**Kick-off: glass transfer robot on a floor track**

Our customers build flat-panel lines and carry glass between cassettes and a pin table. They need a double-arm cleanroom robot on a floor track, so that one visit swaps a finished sheet for a fresh one. We plan 40 a year.

**Work**
- Sheets measure 1,000 x 1,200 x 0.7 mm, with the long side along the reach. Each hand carries up to 5 kg.
- Stations stand on both sides of the track, up to 0.9 m apart along it. Sheets lie 1.1 to 2.0 m above the floor, with their centres up to 1.9 m from the turning axis.
- Shelves and pins leave three lanes free, each 80 mm wide: one on the sheet's centre line and one 345 mm to either side. There is 45 mm of clear height between sheets in a cassette.
- Speeds: travel 1 m/s, turning 150 degrees/s, lift 0.8 m/s.

**Room**
- With both sheets drawn in, the robot turns within a radius of 1.3 m.
- The track with its fixings covers at most 2.5 x 1.6 m of floor. The ceiling leaves 2.8 m.
- The floor carries 1,000 kg and has M12 anchors.

**Site**
- Air is ISO 14644-1 class 5. Glass may be neither marked nor charged.
- The supply is three-phase 200 V from a separate cabinet, which is not part of this job, and vacuum at -70 kPa.
- Loss of power must drop neither a sheet nor the lift. A broken drive element must not drop the lift either.
- Technicians must be able to take off an arm without rewiring the robot.

**Money**
- Parts and assembly: EUR 75,000 a robot, without the cabinet.
- Patterns, dies and other tools: EUR 60,000 in total.

**Design reasoning**

**What the glass and the room demand**

A sheet weighs 1.0 x 1.2 x 0.0007 x 2,500 = 2.1 kg, so the 5 kg rating governs. I estimate 62 kg for both arms with hands and 90 kg for the lift carriage. With 10 kg of payload the lift carries about 162 kg, or 1.6 kN. Beam and column add 225 kg and the carriage 131 kg, so about 520 kg travels. The worst case for tilt at rest is both arms at full reach.

**Design decisions**

1. **The column stands beside the turning axis.** The sheet must be drawn in over that axis. A column on the axis would push the sheet's centre 768 mm aside, and its far corner would swing at √(600² + 1,268²) = 1,403 mm, beyond 1.3 m. I put the column on an offset beam, 768 mm back. The widest point is then the rear corner of a hand, at 1.14 m. The sheet's edge passes the arm supports with about 34 mm to spare.

2. **Folding arms, not slides.** A single-stage slide needs over 2 m of open guide near the glass. A folding arm has three rotary joints that can be sealed. Two links of 540 mm, swinging 75 degrees either side of square, give 2 x 1,080 x sin 75° = 2,086 mm of stroke. Fixed pulleys of 60 and 22 teeth drive pulleys of 30 and 44, so shoulder, elbow and wrist turn 1 : -2 : 1 and the hand runs straight from one motor.

3. **Two arms from one set of castings.** The upper arm is the lower one turned over; only its fingers are turned back so that the cups look up. The hands lie 60 mm apart. The upper hand's screw heads clear the lower sheet by about 19 mm. The shared castings save patterns.

4. **Three tapered carbon fingers.** They are 50 mm wide at a pitch of 345 mm, to suit the lanes. The sensor on the middle finger, with its screws, still leaves 4 mm. Depth falls from 22 to 10 mm. At the sheet's rear edge finger and cup take 27.5 mm of the 45 mm. A finger weighs 0.87 kg against 0.7 kg of glass on it, so its own weight matters as much as the load; hence carbon. Twelve conductive cups per hand hold about 12 x 40 = 480 N at -70 kPa.

5. **Links and supports are boxes closed by their lids.** An open tub is weak in twist, and an arm at full reach twists its support. Each lid is therefore screwed metal to metal. On the links, lands stand through the gasket to carry the screws.

6. **The arm drive.** At 3 m/s², hand, payload and outer link need at most 24 x 3 x 1.08 = 78 N m at the shoulder. A 750 W motor through 1.5 : 1 and a 100 : 1 strain wave reducer can use the reducer's full rated 137 N m. The arms move level, so they have no brakes.

7. **A ball screw lifts.** A belt lift would drop its load when the belt breaks. The 32 x 32 screw hangs from paired bearings, and a 2 kW motor drives it through a 2 : 1 belt. The load turns the screw with 1,600 x 0.032 / 2π = 8.1 N m. A 23 N m spring-applied brake sits on the screw itself, beyond the belt. Rated thrust is 3.2 kN. At full reach, weight and screw thrust together tilt the carriage with about 1.1 kN m forward and 0.7 kN m sideways. Over two pairs of blocks 350 mm apart that is 1.6 + 1.0 = 2.6 kN a block, against 38.7 kN.

8. **The mast is an extrusion.** Its rear half is a closed box and its front bay holds the screw. One milled seat takes both size 30 rails. Two slots let the carriage out, a band closes each slot, and a filter fan draws the column's air down and out under the beam.

9. **The beam is ductile iron.** Its depth is limited by the drum below and the arms above. In the same section iron is over twice as stiff as aluminium. A 3 mm steel lid with 23 M8 screws closes it. Beam, column and lift, all taken at 790 mm, give 315 x 9.81 x 0.79 = 2.4 kN m. The arms add 0.8 kN m at right angles, 2.6 kN m together at rest. The swivel reducer's bearing takes 5 kN m, but at 150 degrees/s the 315 kg also pull outward with 315 x 0.79 x 2.62² = 1.7 kN, high above it. The tilt with that and the travel's acceleration, lift raised, is still to be worked out; beyond 5 kN m it takes a larger reducer.

10. **Turning.** With all 387 kg at 790 mm the inertia would be 242 kg m². The rated 900 N m then reaches 150 degrees/s in 0.7 s. The range is 330 degrees, so the hands face both sides. Seven cables and tubes rise through the hollow reducer, with a loose turn below to spread the twist.

11. **A rack on a welded track.** Two size 35 rails stand 670 mm apart on milled girders. A 1.5 kW motor with a 10 : 1 gearhead gives 1.6 kN, or 3.1 m/s². A ground shim sets the pinion's backlash. At 1 m/s the carriage holds 260 J; the two buffers at each end take 450 J.

12. **Cables that part.** Ten lines run in a sleeved chain from two sockets on the track. Plug blocks in beam and lift box, and plugs at valves and board, are to let an arm or the column come off singly. The vacuum valves are open without power.

**Making 40 a year**

- Sand casting: beam, base housing, lift box, supports and links. Six patterns are meant to fit the tool budget, which is still to be shown; dies for 80 of each link a year would not. The shapes need draft, radii and stock on machined faces.
- Extrusion: mast and column strip, one die each.
- Welding: the track frame, stress relieved before its rail and rack seats are milled in one set-up.
- Laser cutting, with bending where needed: covers, lids, trays and plates.
- Turning and milling: pulleys, shafts, bearing housings, slider and nut yoke.
- Bought: motors, reducers, rails, screw, rack, bearings, belts, chains, fingers and cups. Swivel and lift share one motor type.

**Assembly and service**

1. Level the frame; fit rails, rack, blocks, stops, tray and sockets.
2. Build the carriage with travel drive and swivel reducer, and lower it onto the blocks.
3. Add the beam with the swivel's pulley and belt, then the column with screw, brake and slider.
4. Fit the lift belt, cap, bands, covers and the beam's motors and lid.
5. Fit the lift box, then each arm, built on the bench.
6. Fit valves and board, connect the cables laid in each unit before it was closed, then fit the box lid and track covers.

Prop the hand level whenever an arm's lid is off. The fan comes out from below.

**Check against the brief**

- Sheet centre at 1.9 m: met, 2.18 m.
- Stations 0.9 m apart: met; 970 mm lies between the limit switches, 1,210 mm in all.
- Heights of 1.1 to 2.0 m: met by both hands, whose cups reach 0.89 to 2.15 m and 0.95 to 2.21 m; at the ends, approach and lift-off run partly in the creep zones.
- Both sides of the track: met, with 180 of the 330 degrees.
- Turning radius: met, 1.14 m.
- Floor: met, 2.23 x 1.40 m over screw heads and anchor brackets.
- Ceiling: met, 2.52 m at the raised upper support.
- M12 anchors: met in size, by ten brackets with 13.5 mm holes; the pull on them must be worked out along with the swivel's tilt in motion.
- Mass: estimated at 880 kg, or 890 kg with payload, of the floor's 1,000 kg; to be weighed.
- Lanes: met at rest, with 4 mm left beside the sensor; sway at full reach is to be tested.
- 45 mm clear height: to be tested. I estimate 10 mm of tip sag with a sheet and 14 mm with 5 kg.
- 5 kg a hand: to be tested. The drives suffice; the shoulder reducer's bearing must be confirmed for 0.36 kN m of tilt, and sag and vibration measured.
- Travel and turning speed: to be tested. They need 2,360 and 3,000 motor rpm; the second is that motor's limit.
- Lift speed: missed near the top, to be tested lower down. At the top 1.58 m of screw runs free below the nut. On simple supports even a full 32 mm bar would whirl near 1,550 rpm, against 1,500 rpm at 0.8 m/s, and a core of about 28 mm near 1,550 x 28 / 32 = 1,360 rpm. The controller therefore keeps to 0.5 m/s, or 940 rpm, over the top 300 mm; just below them the core whirls at 1,360 x (1.58 / 1.28)² = 2,070 rpm. At the bottom 1.44 m runs free above the nut, but over the last 135 mm the lift only creeps; where that zone begins, the core whirls at 1,360 x (1.58 / 1.31)² = 1,980 rpm. The limit at the top stays until a 40 x 40 screw replaces this one: it needs 1,200 rpm, and a full bar whirls near 1,550 x 40 / 32 = 1,940 rpm. It takes more room, so nut, yoke and bearing seats are still to be worked out for it, and it leaves the brake 2.3 times the load's torque.
- 200 V and -70 kPa: met; all five motors are 200 V types, and a hand's cups hold 480 N against 5 x 9.81 = 49 N.
- Power loss: met for the lift, with 2.8 times the load's torque on the screw; missed for the sheets, which stay held only as long as the site's vacuum does. Each hand needs its own check valve and small tank ahead of its valve, as an empty hand's open cups would drain a shared one. They must hold the sheet until all axes stand still; the cups' leakage sets the tanks' size.
- Broken drive element: missed for the belt, as the brake can hold the screw but no sensor there reports a break; missed for screw, its bearings, nut and yoke, which have no second catch. The slider needs a spring-applied brake on a lift rail, released electrically as the site has no compressed air, and set when a position sensor there disagrees with the motor's encoder; its force and the fall before it grips must be worked out and tested.
- Class 5, marks and charge: to be tested.
- Arm removal: to be tested; the motor cable parts at the plug block, the tube at its valve and the sensor lead at the board. The motor cable's plug, 14 x 24 mm and so 27.8 mm across its corners, would not pass 25 mm cable holes, so they measure 30 mm.
- Cost: not costed; before release, parts and assembly must be priced against EUR 75,000, and six patterns, two dies and all other tools against EUR 60,000. Sand patterns, shared arm castings, a shared motor type and standard drive units serve it.

Weak spots, of which I accept only the last:
- The swivel could hold up to 830 J at full speed with the arms drawn in, and its buffer takes 600 J, so it relies on switches 24 degrees ahead. A larger buffer, with post and ribs to match, must take the drive's push and the energy with both arms out, which is still to be worked out and taken as no less than 830 J. It may use up some of the 330 degrees, as the stations need only 180.
- The lift drive's 9.6 kN peak loads the nut yoke's joint hard; its torque limit must be proved, and the joint worked out for it.
- Without power the arms are slowed by their shorted windings but not held. How far they coast is to be worked out; if they can strike a station, their motors need brakes.
- Large sheets do not fit the tumbler, so their edges are brushed by hand.

The model below does not yet show the 40 x 40 screw, the hands' check valves and tanks, the slider's brake and sensor, or the swivel's larger buffer with its post and ribs. All of them must be in it before its release.

design.py (build123d, millimetres) builds the pieces and their assembly, and ends with product, the parts list, where each made piece names the folder of its shop programs. Part 1 of 6:

FILE: design.py
"""Double-arm cleanroom robot on a floor track, for glass sheets of 1000 x 1200 x 0.7."""

from functools import cache
from itertools import product as combinations
from math import acos, asin, atan2, copysign, cos, degrees, hypot, pi, radians, sin, sqrt, tan

from build123d import *


UP, DOWN, RIGHT, LEFT, BACK, FRONT = (0, 0, 1), (0, 0, -1), (1, 0, 0), (-1, 0, 0), (0, 1, 0), (0, -1, 0)
STANDING, HANGING = (Align.CENTER, Align.CENTER, Align.MIN), (Align.CENTER, Align.CENTER, Align.MAX)
SIDES = (-1, 1)


def grid(*values):
    return list(combinations(*values))


def both(*values):
    return [side * v for v in values for side in SIDES]


def row(count, pitch, middle=0):
    return [middle + (k - (count - 1) / 2) * pitch for k in range(count)]


def polar(radius, angles, centre=(0, 0)):
    return [(centre[0] + radius * cos(radians(a)), centre[1] + radius * sin(radians(a))) for a in angles]


def bolt_circle(diameter, count, start=0, centre=(0, 0)):
    return polar(diameter / 2, [start + 360 * k / count for k in range(count)], centre)


def level(points, z):
    return [(x, y, z) for x, y in points]


def pitch_radius(teeth):
    return teeth * BELT_PITCH / (2 * pi)


def belt_span(teeth, length):
    """The distance between two pulleys on which an endless belt is taut."""
    first, second = map(pitch_radius, teeth)
    free = length - pi * (first + second)
    return (free + sqrt(free ** 2 - 8 * (first - second) ** 2)) / 4


# ---------------------------------------------------------------- standard sizes
PITCH = {3: 0.5, 4: 0.7, 5: 0.8, 6: 1, 8: 1.25, 10: 1.5, 12: 1.75, 16: 2, 20: 2.5}  # ISO metric coarse
TAP_DRILL = {3: 2.5, 4: 3.3, 5: 4.2, 6: 5, 8: 6.8, 10: 8.5, 12: 10.2, 16: 14, 20: 17.5}
CLEARANCE = {3: 3.4, 4: 4.5, 5: 5.5, 6: 6.6, 8: 9, 10: 11, 12: 13.5, 16: 17.5}
COUNTERBORE = {4: 8, 5: 9.5, 6: 11, 8: 14, 10: 17, 12: 20, 16: 26}
CAP_HEAD = {3: (5.5, 2.5), 4: (7, 3), 5: (8.5, 4), 6: (10, 5), 8: (13, 6), 10: (16, 8), 12: (18, 10), 16: (24, 14)}  # across, key
BUTTON_HEAD = {4: (7.6, 2.2, 2.5), 5: (9.5, 2.75, 3), 6: (10.5, 3.3, 4), 8: (14, 4.4, 5)}  # across, high, key
PILOT_PLAY, DRUM_PLAY = 0.03, 0.15  # a spigot is this much under its H7 bore; under the wide seat in the drum
LEAD_IN, EDGE_BREAK = 0.5, 0.25  # cut edges that a hand meets are broken
RING_TIGHT = 0.02  # an N7 seat is this much under a bearing's turning outer ring
DOWEL, DOWEL_LENGTH, DOWEL_TIGHT, DOWEL_EASY, DOWEL_SLOT = 8, 24, 7.98, 8.02, 10
PIN_LENGTH, PIN_FIT = 14, 0.02  # dowels of 4 and 6; their holes are reamed this much under in one piece, and over in the other
SHIM = 3  # ground to suit at assembly
SKIN, LID = 1.52, 3.04  # sheet of covers and lids
DRAFT, POCKET_DRAFT, STOCK = 1, 1.5, 3  # sand castings; STOCK lies on faces that are machined

# HTD 8M toothed belts; none is bent backward
BELT_PITCH, BELT_WIDTH, BELT_BACK, BELT_LAND = 8, 20, 1.9, 0.69
BELT_TOOTH = [(-2.4, 0), (-1.2, 3.1), (1.2, 3.1), (2.4, 0)]
GROOVE_WIDTH, GROOVE_DEPTH, PULLEY_FACE, PULLEY_RIM, RIM_RISE = 5.2, 3.5, 22, 2, 2.7
MOTOR_TEETH, DRIVEN_TEETH, INPUT_TEETH = 22, 44, 33
HUB_TOP, HUB_SCREW_Z = 23, 18  # of bought pulleys, from the middle of their teeth
KEYS = {19: (6, 2.5), 20: (6, 2.5), 22: (8, 3), 25: (8, 3)}  # DIN 6885: width, and height over the shaft

# AC servomotors: flange, its thickness, pilot and its height, bolt circle, screw, body, length, encoder cap, shaft and its length, cable
LARGE_MOTOR = dict(flange=130, thick=12, pilot=110, spigot=6, circle=145, screw=8, body=137, length=177, cap=84, shaft=22, reach=55, cable=12)
SMALL_MOTOR = dict(flange=80, thick=8, pilot=70, spigot=3, circle=90, screw=6, body=72, length=97, cap=50, shaft=19, reach=40, cable=9)

# Profile rails to ISO 12090: rail width, height and waist; block height, gap, width, length, steel length, hole pitch, thread depth
RAIL_35 = dict(rail=34, high=29, waist=25, top=55, gap=7.5, width=70, length=112.4, steel=80, holes=50, thread=12)
RAIL_30 = dict(rail=28, high=26, waist=20.5, top=45, gap=6, width=60, length=97.4, steel=70, holes=40, thread=10)
RAIL_PITCH, RAIL_SINK = 80, 12

# Polyurethane buffers: diameter, length, stud and its length. The large one takes 225 J in 25, the small one 40 J
END_BUFFER, ARM_BUFFER = (50, 80, 10, 18), (32, 32, 8, 10)
SWITCH_LENGTH, SWITCH_NOSE, SWITCH_PITCH = 35, 10, 1  # M12 x 1; behind and ahead of the seat of its nut
PLUG_BLOCK, PLUG_BLOCK_SCREWS, PORT_XS, PORT_Y, PORT_RISE = (150, 60, 40), grid(both(68), [0]), row(7, 17), 14, 3

# ---------------------------------------------------------------- track
SLEEPER_LENGTH, SLEEPER_WIDTH, SLEEPER_THICK, SLEEPER_TOP, SLEEPER_PITCH = 1284, 76.2, 22.225, 100, 535
SLEEPER_YS = row(5, SLEEPER_PITCH)
FOOT_X, FOOT_D = 315, 60
ANCHOR_SCREW_X, ANCHOR_BOLT_X, ANCHOR_THICK, ANCHOR_WIDTH = 615, 682, 4.76, 50
ANCHOR_PATH = [(598, SLEEPER_TOP), (648, SLEEPER_TOP), (648, 0), (700, 0)]
POST_X_SIZE, POST_Y_SIZE, POST_HEIGHT, POST_OFFSET = 25.4, 38.1, 255, 19.5
TRACK_END = SLEEPER_YS[-1] + POST_OFFSET + POST_Y_SIZE / 2
GIRDER_SIZE, GIRDER_WALL, GIRDER_RADIUS, GIRDER_X = 76.2, 12.7, 16, 335
RAIL_STOCK, RACK_STOCK, SEAT_END, SEAT_RADIUS = 2.5, 2, 980, 8  # milled off the welded frame; this leaves a shoulder for each rail and a ledge for the rack
GIRDER_CROWN = SLEEPER_TOP + GIRDER_SIZE
GIRDER_TOP = GIRDER_CROWN - RAIL_STOCK
END_WIDTH, TIE_HEIGHT, TIE_WALL, END_BAR_THICK, PROP_SIZE = 50.8, 38.1, 4.76, 22.225, 38.1
END_Y = TRACK_END - END_WIDTH / 2
EYE_X, EYE_OUTER, EYE_INNER = 156, 54, 30
TAG_X, TAG_WIDTH, TAG_HEIGHT, TAG_LEAN, TAG_FOOT, TAG_SCREWS = -20, 70, 84, 15, 22, both(22)
COVER_LIP_X, COVER_INNER_X, COVER_OUTER_X, COVER_TOP, COVER_LIP_Z = 255, 283, 583, 363, 280
COVER_LENGTH, COVER_Y = 2 * SLEEPER_PITCH + POST_Y_SIZE, SLEEPER_PITCH + POST_OFFSET
POST_X = COVER_OUTER_X - SKIN - POST_X_SIZE / 2
POST_YS = [side * y for side in SIDES for y in row(3, SLEEPER_PITCH, COVER_Y)]
COVER_WALL_SCREW_Z, COVER_LIP_SCREW_Z, ARM_SCREW_ZS, ARM_THICK = 160, 305, (295, 320), 6.35
END_PLATE_SCREWS = [(POST_X, 130), (POST_X, 328), (GIRDER_X, GIRDER_CROWN + END_BAR_THICK / 2)]
TRAY_X, TRAY_WIDTH, TRAY_SIDE, TRAY_SHEET, TRAY_FROM, TRAY_TO = 466, 156, 30, 1.9, -945, 800
TRAY_SCREW_XS = row(2, 128, TRAY_X)
TRAY_FLOOR = SLEEPER_TOP + TRAY_SHEET
# Two closed surface-mount housings of size 24B, holes at 132 x 45: signals and air, then power. Their hoods' cables drop past the tray's end
INLET_XS, INLET_Y, INLET_THICK, INLET_SCREWS = row(2, 72, TRAY_X), -863, 6.35, grid(both(22.5), both(66))
INLET_BASE, INLET_BODY, INLET_ENTRY, EARTH_AT = (57, 144, 7), (43, 120, 68), 80, (TRAY_X + 64, -690)

SWIVEL_Y = 55
TRAVEL_RAIL_HOLES, TRAVEL_BLOCK_Y = 23, 170
MODULE, PINION_TEETH, PINION_Y, PINION_FACE, PINION_HUB, PINION_BORE = 3, 27, -330, 28, 15, 25
RACK_SIZE, RACK_Z, RACK_TEETH, RACK_LEAD = 29, 121, 143, 70  # RACK_LEAD: teeth in front of the pinion
RACK_X = GIRDER_X - GIRDER_SIZE / 2 + RACK_STOCK - RACK_SIZE
RACK_Y = SWIVEL_Y + PINION_Y + (RACK_TEETH / 2 - RACK_LEAD) * pi * MODULE
RACK_SCREW_YS, RACK_SCREW_Z, RACK_SINK = row(11, 125), 9, 7
PINION_Z = RACK_Z + RACK_SIZE - MODULE + MODULE * PINION_TEETH / 2

# Each stop block bears against the welded end bar; its switch stays 45 behind the fully squeezed buffer
TRAVEL_STOP_Y, STOP_SIZE, STOP_SCREW_YS = 985, 88.9, (18, 54)
STOP_LENGTH = TRACK_END - END_WIDTH - TRAVEL_STOP_Y
BUFFER_AT, SWITCH_AT = (-15, 0, 63), (26, 0, 63)

# ---------------------------------------------------------------- carriage
PLATE_WIDTH, PLATE_LENGTH, PLATE_THICK, PLATE_SINK = 744, 480, 25, 9
PLATE_Z = GIRDER_TOP + RAIL_35["top"]
PLATE_TOP = PLATE_Z + PLATE_THICK
HORN_X, HORN_Y = 302, -360  # two horns reach past the travel drive to the front buffers
TRAVEL_BLOCKS = grid(both(GIRDER_X), both(TRAVEL_BLOCK_Y))
TRAVEL_BLOCK_SCREWS = [(x + u, y + v) for x, y in TRAVEL_BLOCKS for u, v in grid(*[both(RAIL_35["holes"] / 2)] * 2)]
DRIVE_X, DRIVE_THICK, DRIVE_SCREW_YS, DRIVE_SINK, OILER_AT = 232, 19.05, (-195, -160, -125), 11, (-200, 190)
DRIVE_TOP, DRIVE_JOINT_YS = PLATE_Z - SHIM, (-245, -110)  # the shim sets the pinion's backlash
DRIVE_OUTLINE = [(-400, 122), (-270, 122), (DRIVE_JOINT_YS[1], 195), (DRIVE_JOINT_YS[1], DRIVE_TOP), (DRIVE_JOINT_YS[0], DRIVE_TOP), (DRIVE_JOINT_YS[0], 253), (-400, 253)]
GEARHEAD_D, GEARHEAD_LENGTH, GEARHEAD_PILOT, GEARHEAD_SCREWS = 115, 125, 80, bolt_circle(100, 4, 45)
HOUSING_WIDTH, HOUSING_FRONT, HOUSING_BACK, HOUSING_BOTTOM, HOUSING_EDGE, HOUSING_TOP, HOUSING_FLAT = 490, -450, 350, 130, 272, 290, 340
HOUSING_WALL, HOUSING_ROOF, HOUSING_RADIUS, HOUSING_RETURN, HOUSING_NECK = 7, 9, 6, 30, 206
HOUSING_SCREWS = grid(both(150), both(150))
NECK_RING, NECK_RING_THICK, NECK_RING_SCREWS = (204, 250), 4.76, bolt_circle(228, 8, 22.5)
# The swivel's stop: a steel post in the carriage plate runs between two ribs under the beam, and meets one buffer from either side
STOP_RADIUS, STOP_POST_D, STOP_POST_TOP, STOP_POST_FOOT, STOP_POST_STEP, STOP_FLANGE, STOP_FLANGE_THICK = 200, 34, 368, 56, 308, 110, 20
STOP_POST_AT, STOP_POST_SCREWS, SWIVEL_SWITCHES, LEAD_WAY = (-STOP_RADIUS, 0), bolt_circle(84, 6), grid([-160], both(49)), 15
SWIVEL_BUFFER, STOP_RIBS, STOP_RIB_HALF, STOP_RIB_Z = (68, 64, 54), ((150, 180), (220, 249)), 66, 318
KEEPER_SIZE, KEEPER_YS, KEEPER_SCREW_XS = (104, 15), row(2, 69, STOP_RADIUS), both(44)
PAN_XS, PAN_HALF, PAN_FLANGE, PAN_Z, PAN_SCREWS = (-130, 110), 140, 26, 140, grid((-100, 80), both(155))  # holds the harness's slack turn
BASE_CLAMP_AT = (250, -26)
GUIDE_Y, GUIDE_FROM, GUIDE_TO, GUIDE_BOTTOM, GUIDE_TOP, GUIDE_Z, GUIDE_EYE = -100, 275, 540, 246, 338, 298, (130, 44)
GUIDE_SCREWS = grid((295, 350), [GUIDE_Y + 28])

# ---------------------------------------------------------------- swivel and beam
# Hollow cycloidal reducer; its output flange stands still on the carriage, its case carries the beam on a crossed roller bearing
CYCLO_RATIO, CYCLO_NECK, CYCLO_CASE, CYCLO_SPIGOT, CYCLO_PILOT, CYCLO_INPUT, CYCLO_BORE = 60, 200, 250, 120, 180, 70, 52
CYCLO_NECK_TOP, CYCLO_SEAT, CYCLO_PILOT_TOP, CYCLO_INPUT_TOP, CYCLO_LINER_TOP = 298, 367, 381, 387, 420
CYCLO_FOOT_SCREWS, CYCLO_CASE_SCREWS, CYCLO_INPUT_SCREWS = bolt_circle(165, 12, 15), bolt_circle(222, 12, 15), bolt_circle(61, 6)
DRUM_D, DRUM_BOTTOM, DRUM_WALL, DRUM_SINK = 314, 303, 18, 4
BEAM_BOTTOM, BEAM_FLOOR, BEAM_TOP, BEAM_WALL, BEAM_KNEE_Y = 372, 384, 487, 15, 380
BEAM_SIDE, PILLAR_REACH, DECK_WAY = 20, 54, 5  # the lid closes the beam to a box: walls for its screws, and pillars that reach under its end
BEAM_LID_PITCH, BEAM_LID_ROWS, MOTOR_WINDOW_RADIUS = 60, ((20, 8), (60, 7), (355, 4)), 50  # first screw and count along each straight wall
DRIVE_BELT_Z = 402
MOTOR_X, MOTOR_Z, DECK_THICK, SWIVEL_BELT_LENGTH, LIFT_BELT_LENGTH = -144, 444, 9.53, 976, 776
DECK_OUTLINE = [(-92, -70), (90, -70), (90, 12), (66, 70), (-92, 70)]
DECK_SLOTS, DECK_SLOT = [*grid([-80], both(45)), *grid([80], (-38, 0))], 19  # each motor slides on its deck to tension its belt
BEAM_PLUGS_AT, BEAM_PLUGS_ANGLE = (-156, 140), 110
BELT_WAY, BELT_DISH = 132, 4  # room round and under the lift pulley, to change its belt
FAN_AT, FAN_D, FAN_HEIGHT, FAN_FLANGE, FAN_FLANGE_THICK, FAN_SCREWS = (-186, 863), 100, 50, 120, 3, grid(both(50), both(50))  # it comes out from below
HOOD_WIDTH, HOOD_FRONT, HOOD_TOP, HOOD_SHEET = 148, 250, 627, 1.9

# ---------------------------------------------------------------- column, about its own centre line
COLUMN_X, COLUMN_Y, COLUMN_WIDTH, COLUMN_DEPTH, COLUMN_TOP, END_THICK = -186, 768, 232, 336, 2490, 19.05
CORE_X, CORE_Y = COLUMN_WIDTH / 2 - SKIN, COLUMN_DEPTH / 2 - SKIN  # inside the covers
MAST_BOTTOM, MAST_TOP = BEAM_TOP + END_THICK, COLUMN_TOP - END_THICK
MAST_SIDE_WALL, MAST_BACK_WALL, MAST_POST, MAST_RADIUS, WEB_YS = 8, 10, 23, 3.5, (42, 50)  # the web closes the mast's rear half to a box
SEAT_X, RAIL_WALL_X, RAIL_WALL_FRONT, RAIL_RIB_X, SEAT_RISE = 38, 26, -88, 17, 1
RAIL_RIBS = (RAIL_WALL_FRONT, -58), (WEB_YS[0], 81), (134, CORE_Y)
LIFT_RAIL_Y, LIFT_RAIL_HOLES, LIFT_RAIL_Z, LIFT_BLOCK_Z = 66, 23, 1530, 175
MAST_SCREWS = [*grid([-103], (54, 155)), *grid([27], (-73, 66, 155))]
MAST_WINDOW, MAST_WINDOW_ZS = (100, 56), (870, 1000, 1880, 2010)
FOOT_SCREWS, FOOT_SINK, FOOT_DOWELS = grid(both(88), both(130)), 24, grid([88], both(104))
FOOT_WINDOWS = ((-54, 10), (82, 146)), ((-104, -76), (-70, 30))
LIFT_BUFFER_AT, LIFT_SWITCH_Y, LIFT_SWITCH_ZS = (70, 0), 146, (805, 2255)  # the switches look at the slider's back as it passes
SLOT_Y, SLOT_WIDTH, COVER_RETURN = 118, 26, 32
STRIP_X, STRIP_HALF, STRIP_WALL, STRIP_WEB, STRIP_TIP = 102, 96, 2.2, 10, 0.5  # the strip between the slots is hollow, and its lips are rounded
# A band runs behind each slot and closes it. The rear one returns behind the slider, the front one round the nut yoke
BAND_WIDTH, CLOTH, ROLLER_D, ROLLER_LENGTH, ROLLER_RISE, ROLLER_XS = 38, 1, 35, 40, 19.5, {"Front": (-86.5, 95), "Rear": (95,)}
ROLLER_BLOCK, ROLLER_BLOCK_Y, ROLLER_SCREW_XS = (38.1, 19.05, 28.575), 148.5, both(12.5)
ROLLER_BLOCKS = [(x, side * ROLLER_BLOCK_Y) for side, xs in zip(SIDES, ROLLER_XS.values()) for x in xs]
BAND_X, BAND_END_X, BAND_SCREWS = ROLLER_XS["Rear"][0] + ROLLER_D / 2, 100, grid([106], both(6))
FACE_SCREW_XS, STRIP_SCREW_YS, RETURN_SCREW_Y = (-60, 85), both(60), 150
EDGE_SCREW_ZS = (BEAM_TOP + END_THICK / 2, COLUMN_TOP - END_THICK / 2)
RETURN_SCREW_ZS = row(4, 560, (BEAM_TOP + COLUMN_TOP) / 2)
SCREW_X, SCREW_Y, SCREW_D, SCREW_LEAD, JOURNAL, SCREW_END = -40, -26, 32, 32, 25, 20
NUT_D, NUT_LENGTH, NUT_FLANGE, NUT_FLANGE_THICK, NUT_FLATS = 58, 71, 92, 15, 68  # DIN 69051
NUT_SCREWS = polar(37, (60, 120, 240, 300))
HEAD_Z, HEAD_HEIGHT, HEAD_SHOULDER, HEAD_HALF, HEAD_FLAT, STAND_HEIGHT, STAND_SPIGOT = 2270, 43, 10, 62, 26, 13, 3
HEAD_FACE, HEAD_FACE_FRONT = RAIL_WALL_X - SHIM - SCREW_X, -14  # the shim sets the screw parallel to the rails
HEAD_SCREWS = grid((0, 40), (11, 32))
BEARING_6205, BEARING_6005 = (25, 33.6, 52, 15), (25, 32, 47, 12)  # bore, inner ring, outside, width
# A cup under the column's foot holds the floating bearing close to the lift pulley
FLOAT_Z, FLOAT_ROOM, FLOAT_CUP_D, FLOAT_FLANGE, FLOAT_FLANGE_THICK, FLOAT_SPIGOT, FLOAT_SCREWS = 430, 2, 64, 94, 8, 4, bolt_circle(80, 3)
BRAKE_D, BRAKE_LENGTH, BRAKE_FLANGE, BRAKE_DISC, BRAKE_HUB, BRAKE_SCREWS = 128, 57.4, 9, 9, (34, 20), bolt_circle(112, 3, 90)
BRAKE_Z = HEAD_Z + HEAD_HEIGHT + STAND_HEIGHT

# ---------------------------------------------------------------- lift carriage; heights from the plane between the hands
HANDS_Z, LIFT_DOWN, LIFT_UP = 980, 80, 1180
SLIDER_X, SLIDER_THICK, SLIDER_HALF, SLIDER_FRONT, SLIDER_BACK, RIB_WIDTH, SLIDER_SINK = SEAT_X + RAIL_30["top"], 16, 230, -164, 156, 22, 9
BOX_X, BOX_DEPTH, BOX_FRONT, BOX_BACK, BOX_HALF = 120, 208, -208, 144, 250
BOX_FLOOR, BOX_WALL, BOX_FRONT_WALL = 16, 13, 20
LIFT_BLOCKS = grid(both(LIFT_RAIL_Y), both(LIFT_BLOCK_Z))
LIFT_BLOCK_SCREWS = [(y + u, z + v) for y, z in LIFT_BLOCKS for u, v in grid(*[both(RAIL_30["holes"] / 2)] * 2)]
BOX_SCREWS, CABLE_WINDOW, CABLE_WINDOW_Z, BOX_PLUGS_AT = grid(both(SLOT_Y), both(125, 205)), (100, 14), 45, (-100, -60)  # flat plugs pass the window
BOX_LID_SCREWS = [*grid((BOX_FRONT + 12, BOX_BACK - 8.5), both(90)), *grid((-150, 90), both(BOX_HALF - 8.5))]
YOKE_Z, YOKE_HEIGHT, YOKE_HALF, YOKE_BACK, YOKE_ARM, YOKE_SCREW_ZS = -120, 76, 40, 24, (-137, -91), (12, 38, 64)  # nut yoke
YOKE_DOWELS = grid([-100], (14, 62))  # the dowels carry the lift's weight into the yoke
STOP_BAR, STOP_BAR_SCREW_ZS, STOP_BAR_DOWEL_ZS = (31.75, 44.45), both(60, 190), both(20)  # on the slider's back; its ends meet the buffers, and both dowels take the blow
BOARD_AT, BOARD_SIZE, BOARD_THICK, BOARD_SCREWS, STANDOFF = (30, 0), (100, 70), 1.6, grid(both(45), both(30)), 10
VALVE_AT, VALVE_SIZE, VALVE_SCREWS = grid([10], both(140)), (90, 32, 30), grid(both(30), [0])
LEAD_HOLE_AT, GLAND_PITCH = (190, -150), 1.5

# ---------------------------------------------------------------- arms; the lower one, the upper is the same turned over
SHOULDER_X, LINK, FOLD, FOLD_BACK, FOLD_OUT = 82, 540, 54, 75, 75  # FOLD: the inner link's angle behind square
SHOULDER_D, ELBOW_D, WRIST_D = 186, 152, 146
SUPPORT_TOP, SUPPORT_BOTTOM, SUPPORT_BACK, SUPPORT_WALL = -240, -360 + LID, COLUMN_Y + BOX_FRONT, 9
SUPPORT_THROAT, SUPPORT_KNEE_X, SUPPORT_HEEL_X, SUPPORT_HEEL_Z, SUPPORT_BACK_WALL = (535, -63), 150, 365, -262, 25
SUPPORT_BLEND = 6
SUPPORT_SCREWS, SUPPORT_DOWELS, SUPPORT_CABLE_Z, SUPPORT_CABLE_HOLE = grid(both(40), (-40, -130, -210)), grid([0], (-40, -210)), -130, 30
SUPPORT_LID_SCREWS = [*polar((SHOULDER_D - SUPPORT_WALL) / 2, row(3, 45, 180)), *grid(row(7, 55, 185), both((SHOULDER_D - SUPPORT_WALL) / 2))]  # the lid closes the support to a box
PLUG_AT, PLUG_SIZE = (408, -214), (82, 26)
LEDGE_Y, LEDGE_THICK, BRIDGE_LEDGE_XS, SUPPORT_CEILING = 60, 20, (-20, 42), SUPPORT_TOP - 11
INNER_Z, INNER_HEIGHT, OUTER_Z, OUTER_HEIGHT, HAND_Z = -238, 77, -142, 67, -30
LINK_FLOOR, LINK_RADIUS, LINK_ROOMS = 12, 3, (162, 120, 128, 119)  # inside, at both ends of the inner and the outer link
GASKET, GASKET_SQUEEZED, GASKET_LIP, LAND_D = 1, 0.8, 7, 14  # a link's lid is screwed hard onto lands that stand through its gasket, and closes the link to a box
# The reach's stop: two buffers on a boss of the support, and two lugs on the inner link that meet them 3 degrees past each end of the range
ARM_STOP_XS, ARM_STOP_HALF, ARM_STOP_TOP, ARM_BUFFER_AT, ARM_OVERRUN = (95, 134), 22, -202, (110, -220), 3
LUG_FACE = ARM_STOP_HALF + ARM_BUFFER[1]
LUG_OUTLINE, LUG_TOP = [(75, LUG_FACE), (126, LUG_FACE), (126, 66), (66, 108)], 36
# Hollow strain wave unit, size 32
WAVE_RATIO, WAVE_FLANGE, WAVE_FLANGE_THICK, WAVE_BODY, WAVE_DEPTH, WAVE_OUT_Z, WAVE_OUT_D = 100, 147, 11, 115, 32.5, 25, 97
WAVE_SHAFT, WAVE_BORE, WAVE_INPUT, WAVE_INPUT_Z, WAVE_PILOT, WAVE_SEAT_THICK = 44, 36, 54, -39.5, 2.5, 14.5
WAVE_SCREWS, WAVE_OUT_SCREWS, WAVE_INPUT_SCREWS = bolt_circle(132, 12), bolt_circle(72, 12), bolt_circle(45, 6)
WAVE_Z = INNER_Z + WAVE_PILOT - WAVE_OUT_Z
ARM_BELT_Z, ARM_BELT_LENGTH, ARM_MOTOR_Z, MOUNT_THICK, MOUNT_SIZE = -314, 800, -297, 6.35, (90, 156)
ARM_MOTOR_X = belt_span((INPUT_TEETH, MOTOR_TEETH), ARM_BELT_LENGTH)
MOUNT_SCREWS, MOUNT_SLOT = grid(both(26), both(69)), 13
BRIDGE_Z, BRIDGE_THICK, BRIDGE_SCREWS, BRIDGE_SINK = -329, 12.7, grid((-8, 30), both(70)), 6.7
SHAFT_D, SHAFT_BORE, SHAFT_COLLAR, SHAFT_FLANGE, SHAFT_FLANGE_THICK, SHAFT_SCREWS = 25, 12, 31, 56, 8, bolt_circle(44, 6, 30)
SHAFT_PINS, BEARING_FLOAT = bolt_circle(44, 2), 0.4  # the 6005's inner rings slide on the shafts, clear of the collars
CLIP_GROOVE, CLIP_SLOT, CLIP_THICK, KEY_LENGTH = 23.9, 1.3, 1.2, 18  # DIN 471, DIN 6885
SHOULDER_TEETH, ELBOW_TEETH, FIXED_TEETH, WRIST_TEETH = 60, 30, 22, 44  # 2 : 1 and 1 : 2 keep the hand on a straight line
# Each link's belt is two lengths, joined in both runs by turnbuckle clamps, which set its tension and the hand's heading
INNER_BELT = dict(teeth=(SHOULDER_TEETH, ELBOW_TEETH), z=45, width=30, phases=(FOLD - 180, 2 * FOLD - 180), turn=-FOLD)  # turn: of the first pulley, from mid-range
OUTER_BELT = dict(teeth=(FIXED_TEETH, WRIST_TEETH), z=35, width=25, phases=(180 - 2 * FOLD, -90 - FOLD), turn=2 * FOLD)
TURNBUCKLE_LENGTH, TURNBUCKLE_JAW, BELT_PLAY = 110, 5, 0.8  # BELT_PLAY: between the rims of a link's two pulleys
SHOULDER_CLAMP_D, ELBOW_CLAMP_D, CLAMP_LENGTH, CLAMP_HEADS, CLAMP_NUT = 50, 35, 20, 6, 8  # keyless clamping sets hold the two fixed pulleys without play
HUB_Z, HUB_D, HUB_LIP, PAD_D, ELBOW_HUB_Z, CHANNEL = 22, 136, 3, 62, 13.5, 12  # pads on the links' floors
# Bolted crossed roller bearings: bore, roller circle, outside, width, inner and outer bolt circles, screw, counterbore depth
ELBOW_RING = dict(bore=55, rollers=85, outside=120, width=15, inner=65, outer=105, screw=5, sink=5.4)
WRIST_RING = dict(bore=35, rollers=66, outside=95, width=15, inner=45, outer=83, screw=4, sink=4.4)
ELBOW_TOP, ELBOW_SPIGOT, WRIST_TOP, WRIST_SPIGOT, SHELF, SEAL = 94, 127, 83, 125, 8, 7
ELBOW_FACE, WRIST_FACE = ELBOW_TOP - SEAL, WRIST_TOP - SEAL  # a shaft seal lies on each bearing
ELBOW_RING_Z, WRIST_RING_Z = ELBOW_FACE - ELBOW_RING["width"], WRIST_FACE - WRIST_RING["width"]
ELBOW_SCREWS, WRIST_SCREWS = polar(68.5, row(6, 40)), polar(67, row(6, 40))
ELBOW_NECK, ELBOW_BOSS, ELBOW_PILOT, ELBOW_HUB_SCREWS, ELBOW_RECESS = 105, 78, 4, bolt_circle(43, 8, 22.5), (60, 37)
# The wrist flange has the register, bolt circle and pin of ISO 9409-1-63-4-M6
FLANGE_D, FLANGE_REGISTER, FLANGE_SCREWS, FLANGE_PIN_AT = 80, 2, bolt_circle(63, 4, 45), (31.5, 0)
FLANGE_BOSS, FLANGE_BORE, FLANGE_SINK, WRIST_PILOT, WRIST_WEB, WRIST_PINS = 58, 14, 9, 7, 24, bolt_circle(24.5, 2, 90)
LID_SCREW_XS = row(9, 60, 240)

# ---------------------------------------------------------------- hands, about the wrist axis and the fingers' middle plane
FINGER_PITCH, FINGER_WIDTH, FINGER_ROOT, FINGER_TIP, FINGER_WALL, FINGER_FROM, FINGER_TO = 345, 50, 22, 10, 2.5, 45, 1685
FINGER_YS, FINGER_SCREWS = row(3, FINGER_PITCH), grid((62, 122), both(15))
HAND_BACK, HAND_FRONT, HAND_PRONG, HAND_HALF, HAND_FLOOR, HAND_WALL, HAND_RADIUS, CLAMP_THICK = -115, 30, 140, 380, 9, 10, 10, 4.76
CLAMP_SCREWS = [*grid([HAND_BACK + HAND_WALL / 2], row(4, 230)), *grid([HAND_FRONT - HAND_WALL / 2], both(FINGER_PITCH / 2))]
CUP_XS, CUP_D, CUP_HEIGHT, CUP_STUD, CUP_NECK, CUP_SEAT = row(4, 380, 1060), 30, 8, 4.5, 6, 12  # screwed in, M5
DUCT, DUCT_Z, HAND_BORE = 3, 4, 18  # a thin tube in each finger feeds its cups, so that a hand holds only 0.05 litres
SENSOR_X, SENSOR_NOTCH_Y, MANIFOLD_X = 560, 46, -80  # the sensor lies under the sheet
FLANGE_TOP = HAND_Z - FINGER_ROOT / 2 - HAND_FLOOR + FLANGE_REGISTER - OUTER_Z

# ---------------------------------------------------------------- cables, their clamps and their two chains
# Diameters, in the order in which the cables lie in the track's chain
HARNESS = {"left limit": 4, "right limit": 4, "vacuum": 6, "signals": 7, "auxiliary": 9, "upper motor": 9, "lower motor": 9, "lift motor": 12, "swivel motor": 12, "travel motor": 12}
IN_BORE, BORE_LANES = list(HARNESS)[2:-1], 15  # these pass the swivel reducer, on this radius
LANE_GAP, GRIP_WIDTH, GRIP_HEIGHT, GRIP_EDGE, GRIP_SQUEEZE = 1.5, 12.7, 14, 9, 0.4
HARNESS_WIDTH = sum(HARNESS.values()) + LANE_GAP * (len(HARNESS) - 1)
TRACK_LANES = {name: sum(other + LANE_GAP for other in list(HARNESS.values())[:k]) + (d - HARNESS_WIDTH) / 2 for k, (name, d) in enumerate(HARNESS.items())}
GRIP_SCREW_XS = [x - TRAY_X for x in TRAY_SCREW_XS]
GRIP_HALF = GRIP_SCREW_XS[1] + GRIP_EDGE
SHELF_DEPTH, SHELF_HEIGHT, SHELF_SCREWS = 19.05, 25.4, grid(both(50), [-32])  # from the middle of the guide's eye
TRACK_CHAIN_WIDTH, TRACK_CHAIN_Z, TRACK_LOOP_Y, CHAIN_LEAD = 102, TRAY_FLOOR + GRIP_HEIGHT, 370, 16
TRACK_CHAIN_R = (GUIDE_Z - TRACK_CHAIN_Z) / 2
# The lift's chain hangs between the mast's side wall and the slider's back
LIFT_CHAIN_WIDTH, LIFT_CHAIN_DEPTH, LIFT_CHAIN_Y, LIFT_LOOP_Z, LIFT_CHAIN_ZS, CHAIN_SCREW_ZS = 25, 26, -152, 740, (1400, HANDS_Z - 150), (12, 32)
LIFT_CHAIN_XS = MAST_SIDE_WALL - CORE_X, SLIDER_X
LIFT_CHAIN_X, LIFT_CHAIN_R = sum(LIFT_CHAIN_XS) / 2, (LIFT_CHAIN_XS[1] - LIFT_CHAIN_XS[0] - LIFT_CHAIN_DEPTH) / 2
LIFT_LANES = dict(zip(("lower motor", "upper motor", "vacuum", "signals"), grid(both(5.5), both(5.5))))  # outward and across


# ================================================================ features and outlines
def spots(way, points):
    """Places on a face that looks along way."""
    return [Location(Plane(point, z_dir=way)) for point in points]


def holes(d, depth, way, points):
    with Locations(*spots(way, points)):
        Cylinder(d / 2, depth, align=HANGING, mode=Mode.SUBTRACT)


def tapped(d, depth, way, points, run_on=3):
    """Blind threads; the tap drill runs some pitches on."""
    holes(d, depth, way, points)
    holes(TAP_DRILL[d], depth + run_on * PITCH[d], way, points)


def reamed(d, depth, way, points):
    holes(d, depth, way, points)
    holes(round(d) - 0.2, depth + 2, way, points)


def counterbored(d, sink, depth, way, points):
    holes(CLEARANCE[d], depth, way, points)
    holes(COUNTERBORE[d], sink, way, points)


def seat(d, depth, way, point):
    """A bore with its lead-in."""
    holes(d, depth, way, [point])
    with Locations(*spots(way, [point])):
        Cone(d / 2, d / 2 + LEAD_IN, LEAD_IN, align=HANGING, mode=Mode.SUBTRACT)


def rod(d, z0, z1, points=((0, 0),), mode=Mode.ADD):
    with Locations(*level(points, z0)):
        Cylinder(d / 2, z1 - z0, align=STANDING, mode=mode)


def block(xs, ys, zs, mode=Mode.ADD):
    with Locations((sum(xs) / 2, sum(ys) / 2, sum(zs) / 2)):
        Box(*(abs(b - a) for a, b in (xs, ys, zs)), mode=mode)


def polygon(points, radius=0):
    with BuildSketch() as face:
        with BuildLine():
            Polyline(*points, close=True)
        make_face()
        if radius:
            fillet(face.vertices(), radius)
    return face.sketch


def rectangle(xs, ys, radius=0):
    return polygon([(xs[0], ys[0]), (xs[1], ys[0]), (xs[1], ys[1]), (xs[0], ys[1])], radius)


def oval(length, width, angle=0):
    with BuildSketch() as face:
        SlotOverall(length, width, rotation=angle)
    return face.sketch


def hexagon(flats):
    with BuildSketch() as face:
        RegularPolygon(flats / 2, 6, major_radius=False)
    return face.sketch


def at_z(z):
    return Plane.XY.offset(z)


def at_x(x):
    """A sketch on it is drawn in y and z, and extrudes toward +x."""
    return Plane.YZ.offset(x)


def at_y(y):
    """A sketch on it is drawn in x and z, and extrudes toward -y."""
    return Plane.XZ.offset(-y)


def raise_from(plane, sketch, amount, taper=0, mode=Mode.ADD):
    return extrude(plane * sketch, amount=abs(amount), dir=plane.z_dir * (1 if amount > 0 else -1), taper=taper, mode=mode)


def turned(*corners, mode=Mode.ADD):
    """Revolves a section of (diameter, z) corners about z; a third number is that corner's chamfer."""
    points = []
    for before, here, after in zip(corners[-1:] + corners[:-1], corners, corners[1:] + corners[:1]):
        p = Vector(here[0] / 2, here[1])
        ways = [(Vector(q[0] / 2, q[1]) - p).normalized() for q in (before, after)]
        points += [p + way * here[2] for way in ways] if len(here) > 2 else [p]
    revolve(Plane.XZ * polygon(points), Axis.Z, mode=mode)


def folded(path, thick, radius):
    """The section of a bent sheet: path is one face, the metal lies to its left, radius is inside the bends."""
    ways = [(Vector(b) - Vector(a)).normalized() for a, b in zip(path, path[1:])]
    lefts = [Vector(-w.Y, w.X) for w in ways]
    shifts = [lefts[0], *((a + b) / (1 + a.dot(b)) for a, b in zip(lefts, lefts[1:])), lefts[-1]]
    other = [Vector(p) + s * thick for p, s in zip(path, shifts)]
    with BuildSketch() as section:
        add(polygon([*map(Vector, path), *other[::-1]]))
        for k, (a, b) in enumerate(zip(ways, ways[1:]), 1):
            outside, inside = (path[k], other[k]) if a.cross(b).Z > 0 else (other[k], path[k])
            fillet(section.vertices().sort_by_distance(inside)[0], radius)
            fillet(section.vertices().sort_by_distance(outside)[0], radius + thick)
    return section.sketch


def break_edges(part, axis, sheet=0):
    """Breaks the cut edges of a section that runs along axis: both ends, and if it is bent from sheet, the long edges of its legs."""
    ends = part.faces().filter_by(axis)
    legs = [face for face in part.faces().filter_by(GeomType.PLANE) if face not in ends and any(abs(edge.length - sheet) < 0.001 for edge in face.edges())]
    cut = {edge for face in (*ends, *legs) for edge in face.edges()}
    chamfer([edge for edge in part.edges() if edge in cut], EDGE_BREAK)


def boss(d, z0, z1):
    """A cast boss with draft and a radius at its root."""
    with BuildPart() as part:
        with Locations((0, 0, z0)):
            Cone(d / 2 + abs(z1 - z0) * tan(radians(2)), d / 2, abs(z1 - z0), rotation=(180 * (z1 < z0), 0, 0), align=STANDING)
        rod(d + 20, *sorted((z0, z0 + (1 if z1 < z0 else -1))))
        root = part.edges().filter_by_position(Axis.Z, z0 - 0.01, z0 + 0.01).filter_by(GeomType.CIRCLE).sort_by(SortBy.RADIUS)[0]
        fillet(root, min(3, 0.9 * abs(z1 - z0)))
    return part.part


def hanging_rib(outline, z0, z1):
    """A cast rib with draft and a radius at its root."""
    with BuildPart() as part:
        raise_from(at_z(z0), outline, z1 - z0, DRAFT)
        root = [edge.center() for edge in part.faces().sort_by(Axis.Z)[-1].edges()]
        raise_from(at_z(z0), Pos(outline.center()) * rectangle(both(200), both(200)), 1)
        fillet([part.edges().sort_by_distance(p)[0] for p in root], 2)
        split(bisect_by=at_z(z0), keep=Keep.BOTTOM)
    return part.part


def bosses(d, z0, z1, points, mode=Mode.ADD):
    shape = boss(d, z0, z1)
    with Locations(*points):
        add(shape, mode=mode)


def link_outline(d0, d1):
    angle = degrees(acos((d0 - d1) / 2 / LINK))
    (a, b), (c, e) = polar(d0 / 2, both(angle)), polar(d1 / 2, both(angle), (LINK, 0))
    with BuildSketch() as face:
        with BuildLine():
            Line(a, c)
            ThreePointArc(c, (LINK + d1 / 2, 0), e)
            Line(e, b)
            ThreePointArc(b, (-d0 / 2, 0), a)
        make_face()
    return face.sketch


def nose_outline(d, length):
    with BuildSketch() as face:
        Circle(d / 2)
        Rectangle(length, d, align=(Align.MIN, Align.CENTER))
    return face.sketch


def tip_diameter(teeth):
    return 2 * (pitch_radius(teeth) - BELT_LAND)


def rim_diameter(teeth):
    return round(tip_diameter(teeth) + 2 * RIM_RISE)


def pulley_face(belt):
    """The lower and upper end of the teeth of a link's pulleys."""
    return row(2, belt["width"] + BELT_PLAY, belt["z"])


def belt_grooves(teeth, low, high):
    """Cuts a pulley's HTD 8M grooves."""
    with BuildSketch() as grooves:
        with PolarLocations(tip_diameter(teeth) / 2, teeth):
            SlotOverall(2 * GROOVE_DEPTH, GROOVE_WIDTH)
    raise_from(at_z(low), grooves.sketch, high - low, mode=Mode.SUBTRACT)


def keyway(bore, z0, z1):
    width, height = KEYS[bore]
    block((0, bore / 2 + height + 0.3), both(width / 2), (z0, z1), Mode.SUBTRACT)


def key(shaft, z0, z1):
    width, height = KEYS[shaft]
    raise_from(at_x(shaft / 2 - 3), Pos(0, (z0 + z1) / 2) * oval(z1 - z0, width, 90), 3 + height)


# ================================================================ standard and bought parts
def named(part, label):
    part.label = label
    return part


@cache
def cap_screw(d, length):
    """Class 12.9. All screws but those of covers and of the earth are set with threadlocker."""
    head, socket = CAP_HEAD[d]
    with BuildPart() as part:
        turned((0, -length), (d, -length, 0.08 * d), (d, 0), (head, 0), (head, d, 0.1 * d), (0, d))
        raise_from(at_z(d), hexagon(socket), -0.55 * d, mode=Mode.SUBTRACT)
    return named(part.part, f"ISO4762 M{d}x{length}")


@cache
def button_screw(d, length):
    """Class 10.9. Those of the lids of beam, arm supports and links carry load: they are torqued on bare metal, with threadlocker."""
    head, high, socket = BUTTON_HEAD[d]
    with BuildPart() as part:
        turned((0, -length), (d, -length, 0.1 * d), (d, 0), (head, 0), (head, 0.15 * high), (0.85 * head, 0.5 * high), (0.55 * head, high), (0, high))
        raise_from(at_z(high), hexagon(socket), -0.8 * high, mode=Mode.SUBTRACT)
    return named(part.part, f"ISO7380 M{d}x{length}")


@cache
def hexagon_bolt(length):
    with BuildPart() as part:
        rod(12, -length, 0)
        raise_from(Plane.XY, hexagon(18), 7.5)
    return named(part.part, f"ISO4017 M12x{length}")


@cache
def set_screw():
    with BuildPart() as part:
        turned((0, -8), (6, -8, 0.6), (6, 0), (0, 0))
        raise_from(Plane.XY, hexagon(3), -3, mode=Mode.SUBTRACT)
    return named(part.part, "ISO4026 M6x8")


@cache
def dowel(d=DOWEL, length=DOWEL_LENGTH):
    with BuildPart() as part:
        turned((0, 0), (d, 0, 0.1 * d), (d, length, 0.1 * d), (0, length))
    return named(part.part, f"ISO2338 {d}x{length}")


def make_foot_nut():
    with BuildPart() as part:
        raise_from(Plane.XY, hexagon(30), 10)
        rod(20, 0, 10, mode=Mode.SUBTRACT)
    return named(part.part, "ISO4035 M20")


def make_levelling_foot():
    with BuildPart() as part:
        turned((0, 0), (FOOT_D, 0), (FOOT_D, 6), (30, 16), (20, 16), (20, SLEEPER_TOP - 2, 1.5), (0, SLEEPER_TOP - 2))
        raise_from(at_z(16), hexagon(24), 12)
    return part.part


def make_eye_bolt():
    with BuildPart() as part:
        turned((0, -20.5), (12, -20.5, 1), (12, 0), (30, 0), (30, 4), (20, 10), (0, 10))
        with Locations((0, 0, 26.5)):
            Torus((EYE_OUTER + EYE_INNER) / 4, (EYE_OUTER - EYE_INNER) / 4, rotation=(90, 0, 0))
    return part.part


def rail_section(size, play=0):
    w, n, h = size["rail"] / 2 + play, size["waist"] / 2 + play, size["high"]
    half = [(w, -play), (w, 0.45 * h), (n, 0.58 * h), (n, 0.68 * h), (w, 0.8 * h), (w, h + play)]
    return polygon(half + [(-x, z) for x, z in half[::-1]])


def make_rail(size, count):
    with BuildPart() as part:
        raise_from(at_y(count * RAIL_PITCH / 2), rail_section(size), count * RAIL_PITCH)
        counterbored(8, RAIL_SINK, size["high"], UP, grid([0], row(count, RAIL_PITCH), [size["high"]]))
    return part.part


def block_holes(size):
    return grid(both(size["holes"] / 2), both(size["holes"] / 2), [size["top"]])


def make_guide_block(size):
    with BuildPart() as part:
        block(both(size["width"] / 2), both(size["steel"] / 2), (size["gap"], size["top"]))
        block(both(size["width"] / 2 - 1), both(size["length"] / 2), (size["gap"], size["top"] - 2))  # end caps with wipers
        raise_from(at_y(size["length"] / 2), rail_section(size, 0.15), size["length"], mode=Mode.SUBTRACT)
        holes(8, size["thread"], UP, block_holes(size))
    return part.part


def make_rack():
    step, slope = pi * MODULE, tan(radians(20))
    start, tip, root = -RACK_TEETH * step / 2, step / 4 - MODULE * slope - 0.04, step / 4 + 1.25 * MODULE * slope - 0.04
    low = RACK_SIZE - 2.25 * MODULE
    teeth = [(start + (k + 0.5) * step + u, z) for k in range(RACK_TEETH) for u, z in ((-root, low), (-tip, RACK_SIZE), (tip, RACK_SIZE), (root, low))]
    with BuildPart() as part:
        raise_from(at_x(0), polygon([(start, 0), (-start, 0), (-start, low), *teeth[::-1], (start, low)]), RACK_SIZE)
        counterbored(6, RACK_SINK, RACK_SIZE, LEFT, grid([0], RACK_SCREW_YS, [RACK_SCREW_Z]))
    return part.part


def make_pinion():
    r = MODULE * PINION_TEETH / 2
    base, root, tip = r * cos(radians(20)), r - 1.25 * MODULE, r + MODULE
    involute = lambda radius: sqrt((radius / base) ** 2 - 1) - acos(base / radius)
    half = lambda radius: degrees((pi * MODULE / 4 - 0.04) / r + involute(r) - involute(max(radius, base)))
    radii = [root, base, (base + r) / 2, r, (r + tip) / 2, tip]
    tooth = [(q, -half(q)) for q in radii] + [(q, half(q)) for q in radii[::-1]]
    with BuildPart() as part:
        raise_from(at_z(PINION_HUB), polygon([polar(q, [360 * k / PINION_TEETH + a])[0] for k in range(PINION_TEETH) for q, a in tooth]), PINION_FACE)
        rod(50, 0, PINION_HUB)
        rod(PINION_BORE, 0, PINION_HUB + PINION_FACE, mode=Mode.SUBTRACT)
        keyway(PINION_BORE, 0, PINION_HUB + PINION_FACE)
        holes(6, 12, RIGHT, [(25, 0, PINION_HUB / 2)])
    return part.part


def plug_level(size):
    return (size["body"] + size["length"] - 6) / 2


def motor_body(size, z):
    """Flange, stator housing, encoder cap and plug of a servomotor, from z upward; the plug looks along +x."""
    half, cap_z = size["flange"] / 2, z + size["body"]
    raise_from(at_z(z), rectangle(both(half), both(half), half / 8), size["thick"])
    raise_from(at_z(z + size["thick"]), polygon(bolt_circle(2.04 * half, 8, 22.5), 3), size["body"] - size["thick"])
    turned((0, cap_z), (size["cap"], cap_z), (size["cap"], z + size["length"], 3), (0, z + size["length"]))
    block((0, size["cap"] / 2 + 10), both(half / 4), (cap_z, z + size["length"] - 6))
    holes(size["cable"] + 0.5, 8, RIGHT, [(size["cap"] / 2 + 10, 0, z + plug_level(size))])


def motor_screws(size, centre=(0, 0)):
    return bolt_circle(size["circle"], 4, 45, centre)


def make_motor_case(size):
    with BuildPart() as part:
        motor_body(size, 0)
        rod(size["pilot"] - PILOT_PLAY, -size["spigot"], 0)
        holes(CLEARANCE[size["screw"]], size["thick"], DOWN, level(motor_screws(size), 0))
        rod(size["shaft"] + 0.1, -size["spigot"], size["body"] - 10, mode=Mode.SUBTRACT)
    return part.part


def make_motor_rotor(size):
    with BuildPart() as part:
        turned((0, -size["reach"]), (size["shaft"], -size["reach"], LEAD_IN), (size["shaft"], size["body"] - 10.1), (0, size["body"] - 10.1))
        key(size["shaft"], 1 - size["reach"], -size["spigot"] - 3)
    return part.part


def make_gear_motor_case():
    with BuildPart() as part:
        turned((0, -5), (GEARHEAD_PILOT - PILOT_PLAY, -5, LEAD_IN), (GEARHEAD_PILOT - PILOT_PLAY, 0), (GEARHEAD_D, 0, 1), (GEARHEAD_D, GEARHEAD_LENGTH), (0, GEARHEAD_LENGTH))
        motor_body(LARGE_MOTOR, GEARHEAD_LENGTH)
        holes(10, 20, DOWN, level(GEARHEAD_SCREWS, 0))
        rod(PINION_BORE + 0.1, -5, 60, mode=Mode.SUBTRACT)
    return part.part


def make_gear_motor_shaft():
    with BuildPart() as part:
        turned((0, -60), (PINION_BORE, -60, LEAD_IN), (PINION_BORE, 59.9), (0, 59.9))
        key(PINION_BORE, -58, -20)
    return part.part


def make_stock_pulley(teeth, bore):
    face, hub = PULLEY_FACE / 2, bore + 23
    with BuildPart() as part:
        rod(tip_diameter(teeth), -face, face)
        belt_grooves(teeth, -face, face)
        rod(rim_diameter(teeth), face, face + 1.5)
        rod(rim_diameter(teeth), -face - 1.5, -face)
        rod(hub, face, HUB_TOP)
        rod(bore, -HUB_TOP, HUB_TOP, mode=Mode.SUBTRACT)
        keyway(bore, -HUB_TOP, HUB_TOP)
        holes(6, 12, RIGHT, [(hub / 2, 0, HUB_SCREW_Z)])
    return part.part


def belt_run(teeth, span):
    """The angle by which a belt's runs close toward the second pulley, and their length."""
    lean = asin((pitch_radius(teeth[0]) - pitch_radius(teeth[1])) / span)
    return lean, span * cos(lean)


def motor_phase(teeth, length):
    """The angle at which the motor's pulley meshes with an endless belt."""
    return (teeth + length // BELT_PITCH) % 2 * 180 / MOTOR_TEETH

def belt_band(teeth, span, width, phases, joints=None):
    """A belt at its true pitch, round two pulleys on the x axis whose first grooves stand at phases; joints: where its two lengths meet, along each run."""
    (r0, r1), (lean, run) = map(pitch_radius, teeth), belt_run(teeth, span)
    wrap = r0 * (pi / 2 + lean)
    half = wrap + run + r1 * (pi / 2 - lean)

    def point(s, out):
        """s runs counter-clockwise from the first pulley's far side."""
        s = (s + half) % (2 * half) - half
        past = abs(s) - wrap
        angle = pi + min(abs(s), wrap) / r0 + max(past - run, 0) / r1
        x, radius, along = (span, r1, 0) if past > run else (0, r0, max(past, 0))
        return x + (radius + out) * cos(angle) - along * sin(angle), copysign(1, s) * ((radius + out) * sin(angle) + along * cos(angle))

    def row_of_teeth(groove, start, end):
        first = start + (groove - start) % BELT_PITCH
        return [first + n * BELT_PITCH for n in range(int((end - first) / BELT_PITCH) + 1)]

    grooves = r0 * radians(phases[0] - 180), half + r1 * radians(phases[1])
    if joints:
        front, rear = wrap + joints[0], -wrap - joints[1]
        centres = row_of_teeth(grooves[0], rear + BELT_PITCH, front - BELT_PITCH) + row_of_teeth(grooves[1], front + BELT_PITCH, rear + 2 * half - BELT_PITCH)
    else:
        centres = row_of_teeth(grooves[0], 1, 2 * half + 1)
    with BuildSketch() as band:
        with BuildLine():
            for middle, reach in ((0, wrap), (half, half - wrap - run)):
                ThreePointArc(*(point(middle + way * reach, BELT_BACK) for way in (-1, 0, 1)))
                Line(point(middle + reach, BELT_BACK), point(middle + reach + run, BELT_BACK))
        make_face()
        add(polygon([point(s + u, 0.06 - BELT_LAND - depth) for s in centres for u, depth in BELT_TOOTH]), mode=Mode.SUBTRACT)
    with BuildPart() as part:
        raise_from(at_z(-width / 2), band.sketch, width)
    return part.part


def make_belt(teeth, length):
    """From a driven pulley to its motor."""
    band = belt_band((teeth, MOTOR_TEETH), belt_span((teeth, MOTOR_TEETH), length), BELT_WIDTH, (0, motor_phase(teeth, length)))
    return named(band, f"timing belt HTD 8M, {BELT_WIDTH} wide, endless, {length} long, {length // BELT_PITCH} teeth")


def belt_joints(belt):
    """How far along its front and its rear run a link's belt is clamped."""
    return [belt_run(belt["teeth"], LINK)[1] / 2 + side * pitch_radius(belt["teeth"][0]) * radians(belt["turn"]) for side in SIDES]


def make_link_belt(belt):
    # Its two lengths are drawn as one loop
    band = belt_band(belt["teeth"], LINK, belt["width"], belt["phases"], belt_joints(belt))
    return named(band, f"timing belt HTD 8M, {belt['width']} wide, on carbon cords, open-ended, two lengths")


def make_tensioner(belt):
    # Two toothed clamps and the screw that draws them together are one solid
    inside, half = 0.06 - BELT_LAND - BELT_TOOTH[1][1], belt["width"] / 2
    with BuildPart() as part:
        block(both(TURNBUCKLE_LENGTH / 2), (inside - TURNBUCKLE_JAW, BELT_BACK + TURNBUCKLE_JAW), (-half, half + 3))
        block(both(TURNBUCKLE_LENGTH / 2), (inside, BELT_BACK), both(half), Mode.SUBTRACT)
        block(both(7), both(20), (-half, half), Mode.SUBTRACT)
    return part.part


def make_shoulder_clamp():
    with BuildPart() as part:
        turned((SHAFT_D - PILOT_PLAY, 0), (SHOULDER_CLAMP_D, 0, LEAD_IN), (SHOULDER_CLAMP_D, CLAMP_LENGTH), (SHAFT_D - PILOT_PLAY, CLAMP_LENGTH))
        heads = bolt_circle((SHAFT_D + SHOULDER_CLAMP_D) / 2, 8)
        rod(CAP_HEAD[6][0], CLAMP_LENGTH, CLAMP_LENGTH + CLAMP_HEADS, heads)
        for x, y in heads:
            raise_from(at_z(CLAMP_LENGTH + CLAMP_HEADS), Pos(x, y) * hexagon(CAP_HEAD[6][1]), -3, mode=Mode.SUBTRACT)
    return part.part


def make_elbow_clamp():
    with BuildPart() as part:
        turned((0, 0), (ELBOW_CLAMP_D, 0, LEAD_IN), (ELBOW_CLAMP_D, CLAMP_LENGTH), (0, CLAMP_LENGTH))
        raise_from(at_z(CLAMP_LENGTH), hexagon(41), CLAMP_NUT)
        rod(SHAFT_D - PILOT_PLAY, 0, CLAMP_LENGTH + CLAMP_NUT, mode=Mode.SUBTRACT)
    return part.part


def make_seal(shaft, bore):
    with BuildPart() as part:
        turned((bore - 3, 0), (bore, 0, 0.4), (bore, SEAL), (shaft + 2, SEAL), (shaft, 3.2), (shaft, 2.4), (shaft + 2, 1.4), (shaft + 4, 1.4), (shaft + 5, SEAL - 1.5), (bore - 3, SEAL - 1.5))
    return part.part


def make_ball_ring(size, outer):
    bore, middle, outside, width = size
    d0, d1 = (middle + 0.4, outside) if outer else (bore, middle)
    with BuildPart() as part:
        turned((d0, 0, 0.3), (d1, 0, 0.3), (d1, width, 0.3), (d0, width, 0.3))
    return part.part


def make_roller_ring(size, outer):
    """A ring of a crossed roller bearing; the rollers are the ridge on the inner one."""
    p, w, h = size["rollers"], size["width"], 4.2
    with BuildPart() as part:
        if outer:
            turned((p + 0.5, 0), (size["outside"], 0, 0.7), (size["outside"], w, 0.7), (p + 0.5, w), (p + 0.5, w / 2 + h), (p + 0.5 + 2 * h, w / 2), (p + 0.5, w / 2 - h))
            counterbored(size["screw"], size["sink"], w, UP, level(bolt_circle(size["outer"], 8), w))
        else:
            turned((size["bore"], 0, 0.7), (p - 0.5, 0), (p - 0.5, w / 2 - h), (p, w / 2 - h), (p + 2 * h, w / 2), (p, w / 2 + h), (p - 0.5, w / 2 + h), (p - 0.5, w), (size["bore"], w, 0.7))
            holes(size["screw"], w, UP, level(bolt_circle(size["inner"], 8), w))
    return part.part


def ridge(d, z, high):
    return [(d, z - high), (d + 2 * high, z), (d, z + high)]


def make_cyclo_flange():
    z, liner = PLATE_TOP, CYCLO_BORE - 2
    with BuildPart() as part:
        turned((liner - 3, z - 6, 1), (CYCLO_SPIGOT - PILOT_PLAY, z - 6, 1), (CYCLO_SPIGOT - PILOT_PLAY, z), (CYCLO_NECK, z, 1), *ridge(CYCLO_NECK, CYCLO_NECK_TOP + 22, 10), (CYCLO_NECK, CYCLO_SEAT - 25),
               (CYCLO_INPUT + 0.4, CYCLO_SEAT - 25), (CYCLO_INPUT + 0.4, CYCLO_NECK_TOP), (liner, CYCLO_NECK_TOP), (liner, CYCLO_LINER_TOP), (liner - 3, CYCLO_LINER_TOP))
        holes(12, 24, DOWN, level(CYCLO_FOOT_SCREWS, z))
    return part.part


def make_cyclo_case():
    with BuildPart() as part:
        turned((CYCLO_NECK + 0.2, CYCLO_NECK_TOP), (CYCLO_CASE, CYCLO_NECK_TOP, 2), (CYCLO_CASE, CYCLO_SEAT, 1), (CYCLO_PILOT - DRUM_PLAY, CYCLO_SEAT), (CYCLO_PILOT - DRUM_PLAY, CYCLO_PILOT_TOP, 1),
               (CYCLO_INPUT + 0.2, CYCLO_PILOT_TOP), (CYCLO_INPUT + 0.2, CYCLO_SEAT - 24.9), (CYCLO_NECK + 0.2, CYCLO_SEAT - 24.9), *ridge(CYCLO_NECK + 0.2, CYCLO_NECK_TOP + 22, 10)[::-1])
        holes(10, 20, UP, level(CYCLO_CASE_SCREWS, CYCLO_SEAT))
    return part.part


def make_cyclo_input():
    with BuildPart() as part:
        turned((CYCLO_BORE, CYCLO_NECK_TOP + 0.1), (CYCLO_INPUT - PILOT_PLAY, CYCLO_NECK_TOP + 0.1), (CYCLO_INPUT - PILOT_PLAY, CYCLO_INPUT_TOP, LEAD_IN), (CYCLO_BORE, CYCLO_INPUT_TOP))
        holes(5, 10, UP, level(CYCLO_INPUT_SCREWS, CYCLO_INPUT_TOP))
    return part.part
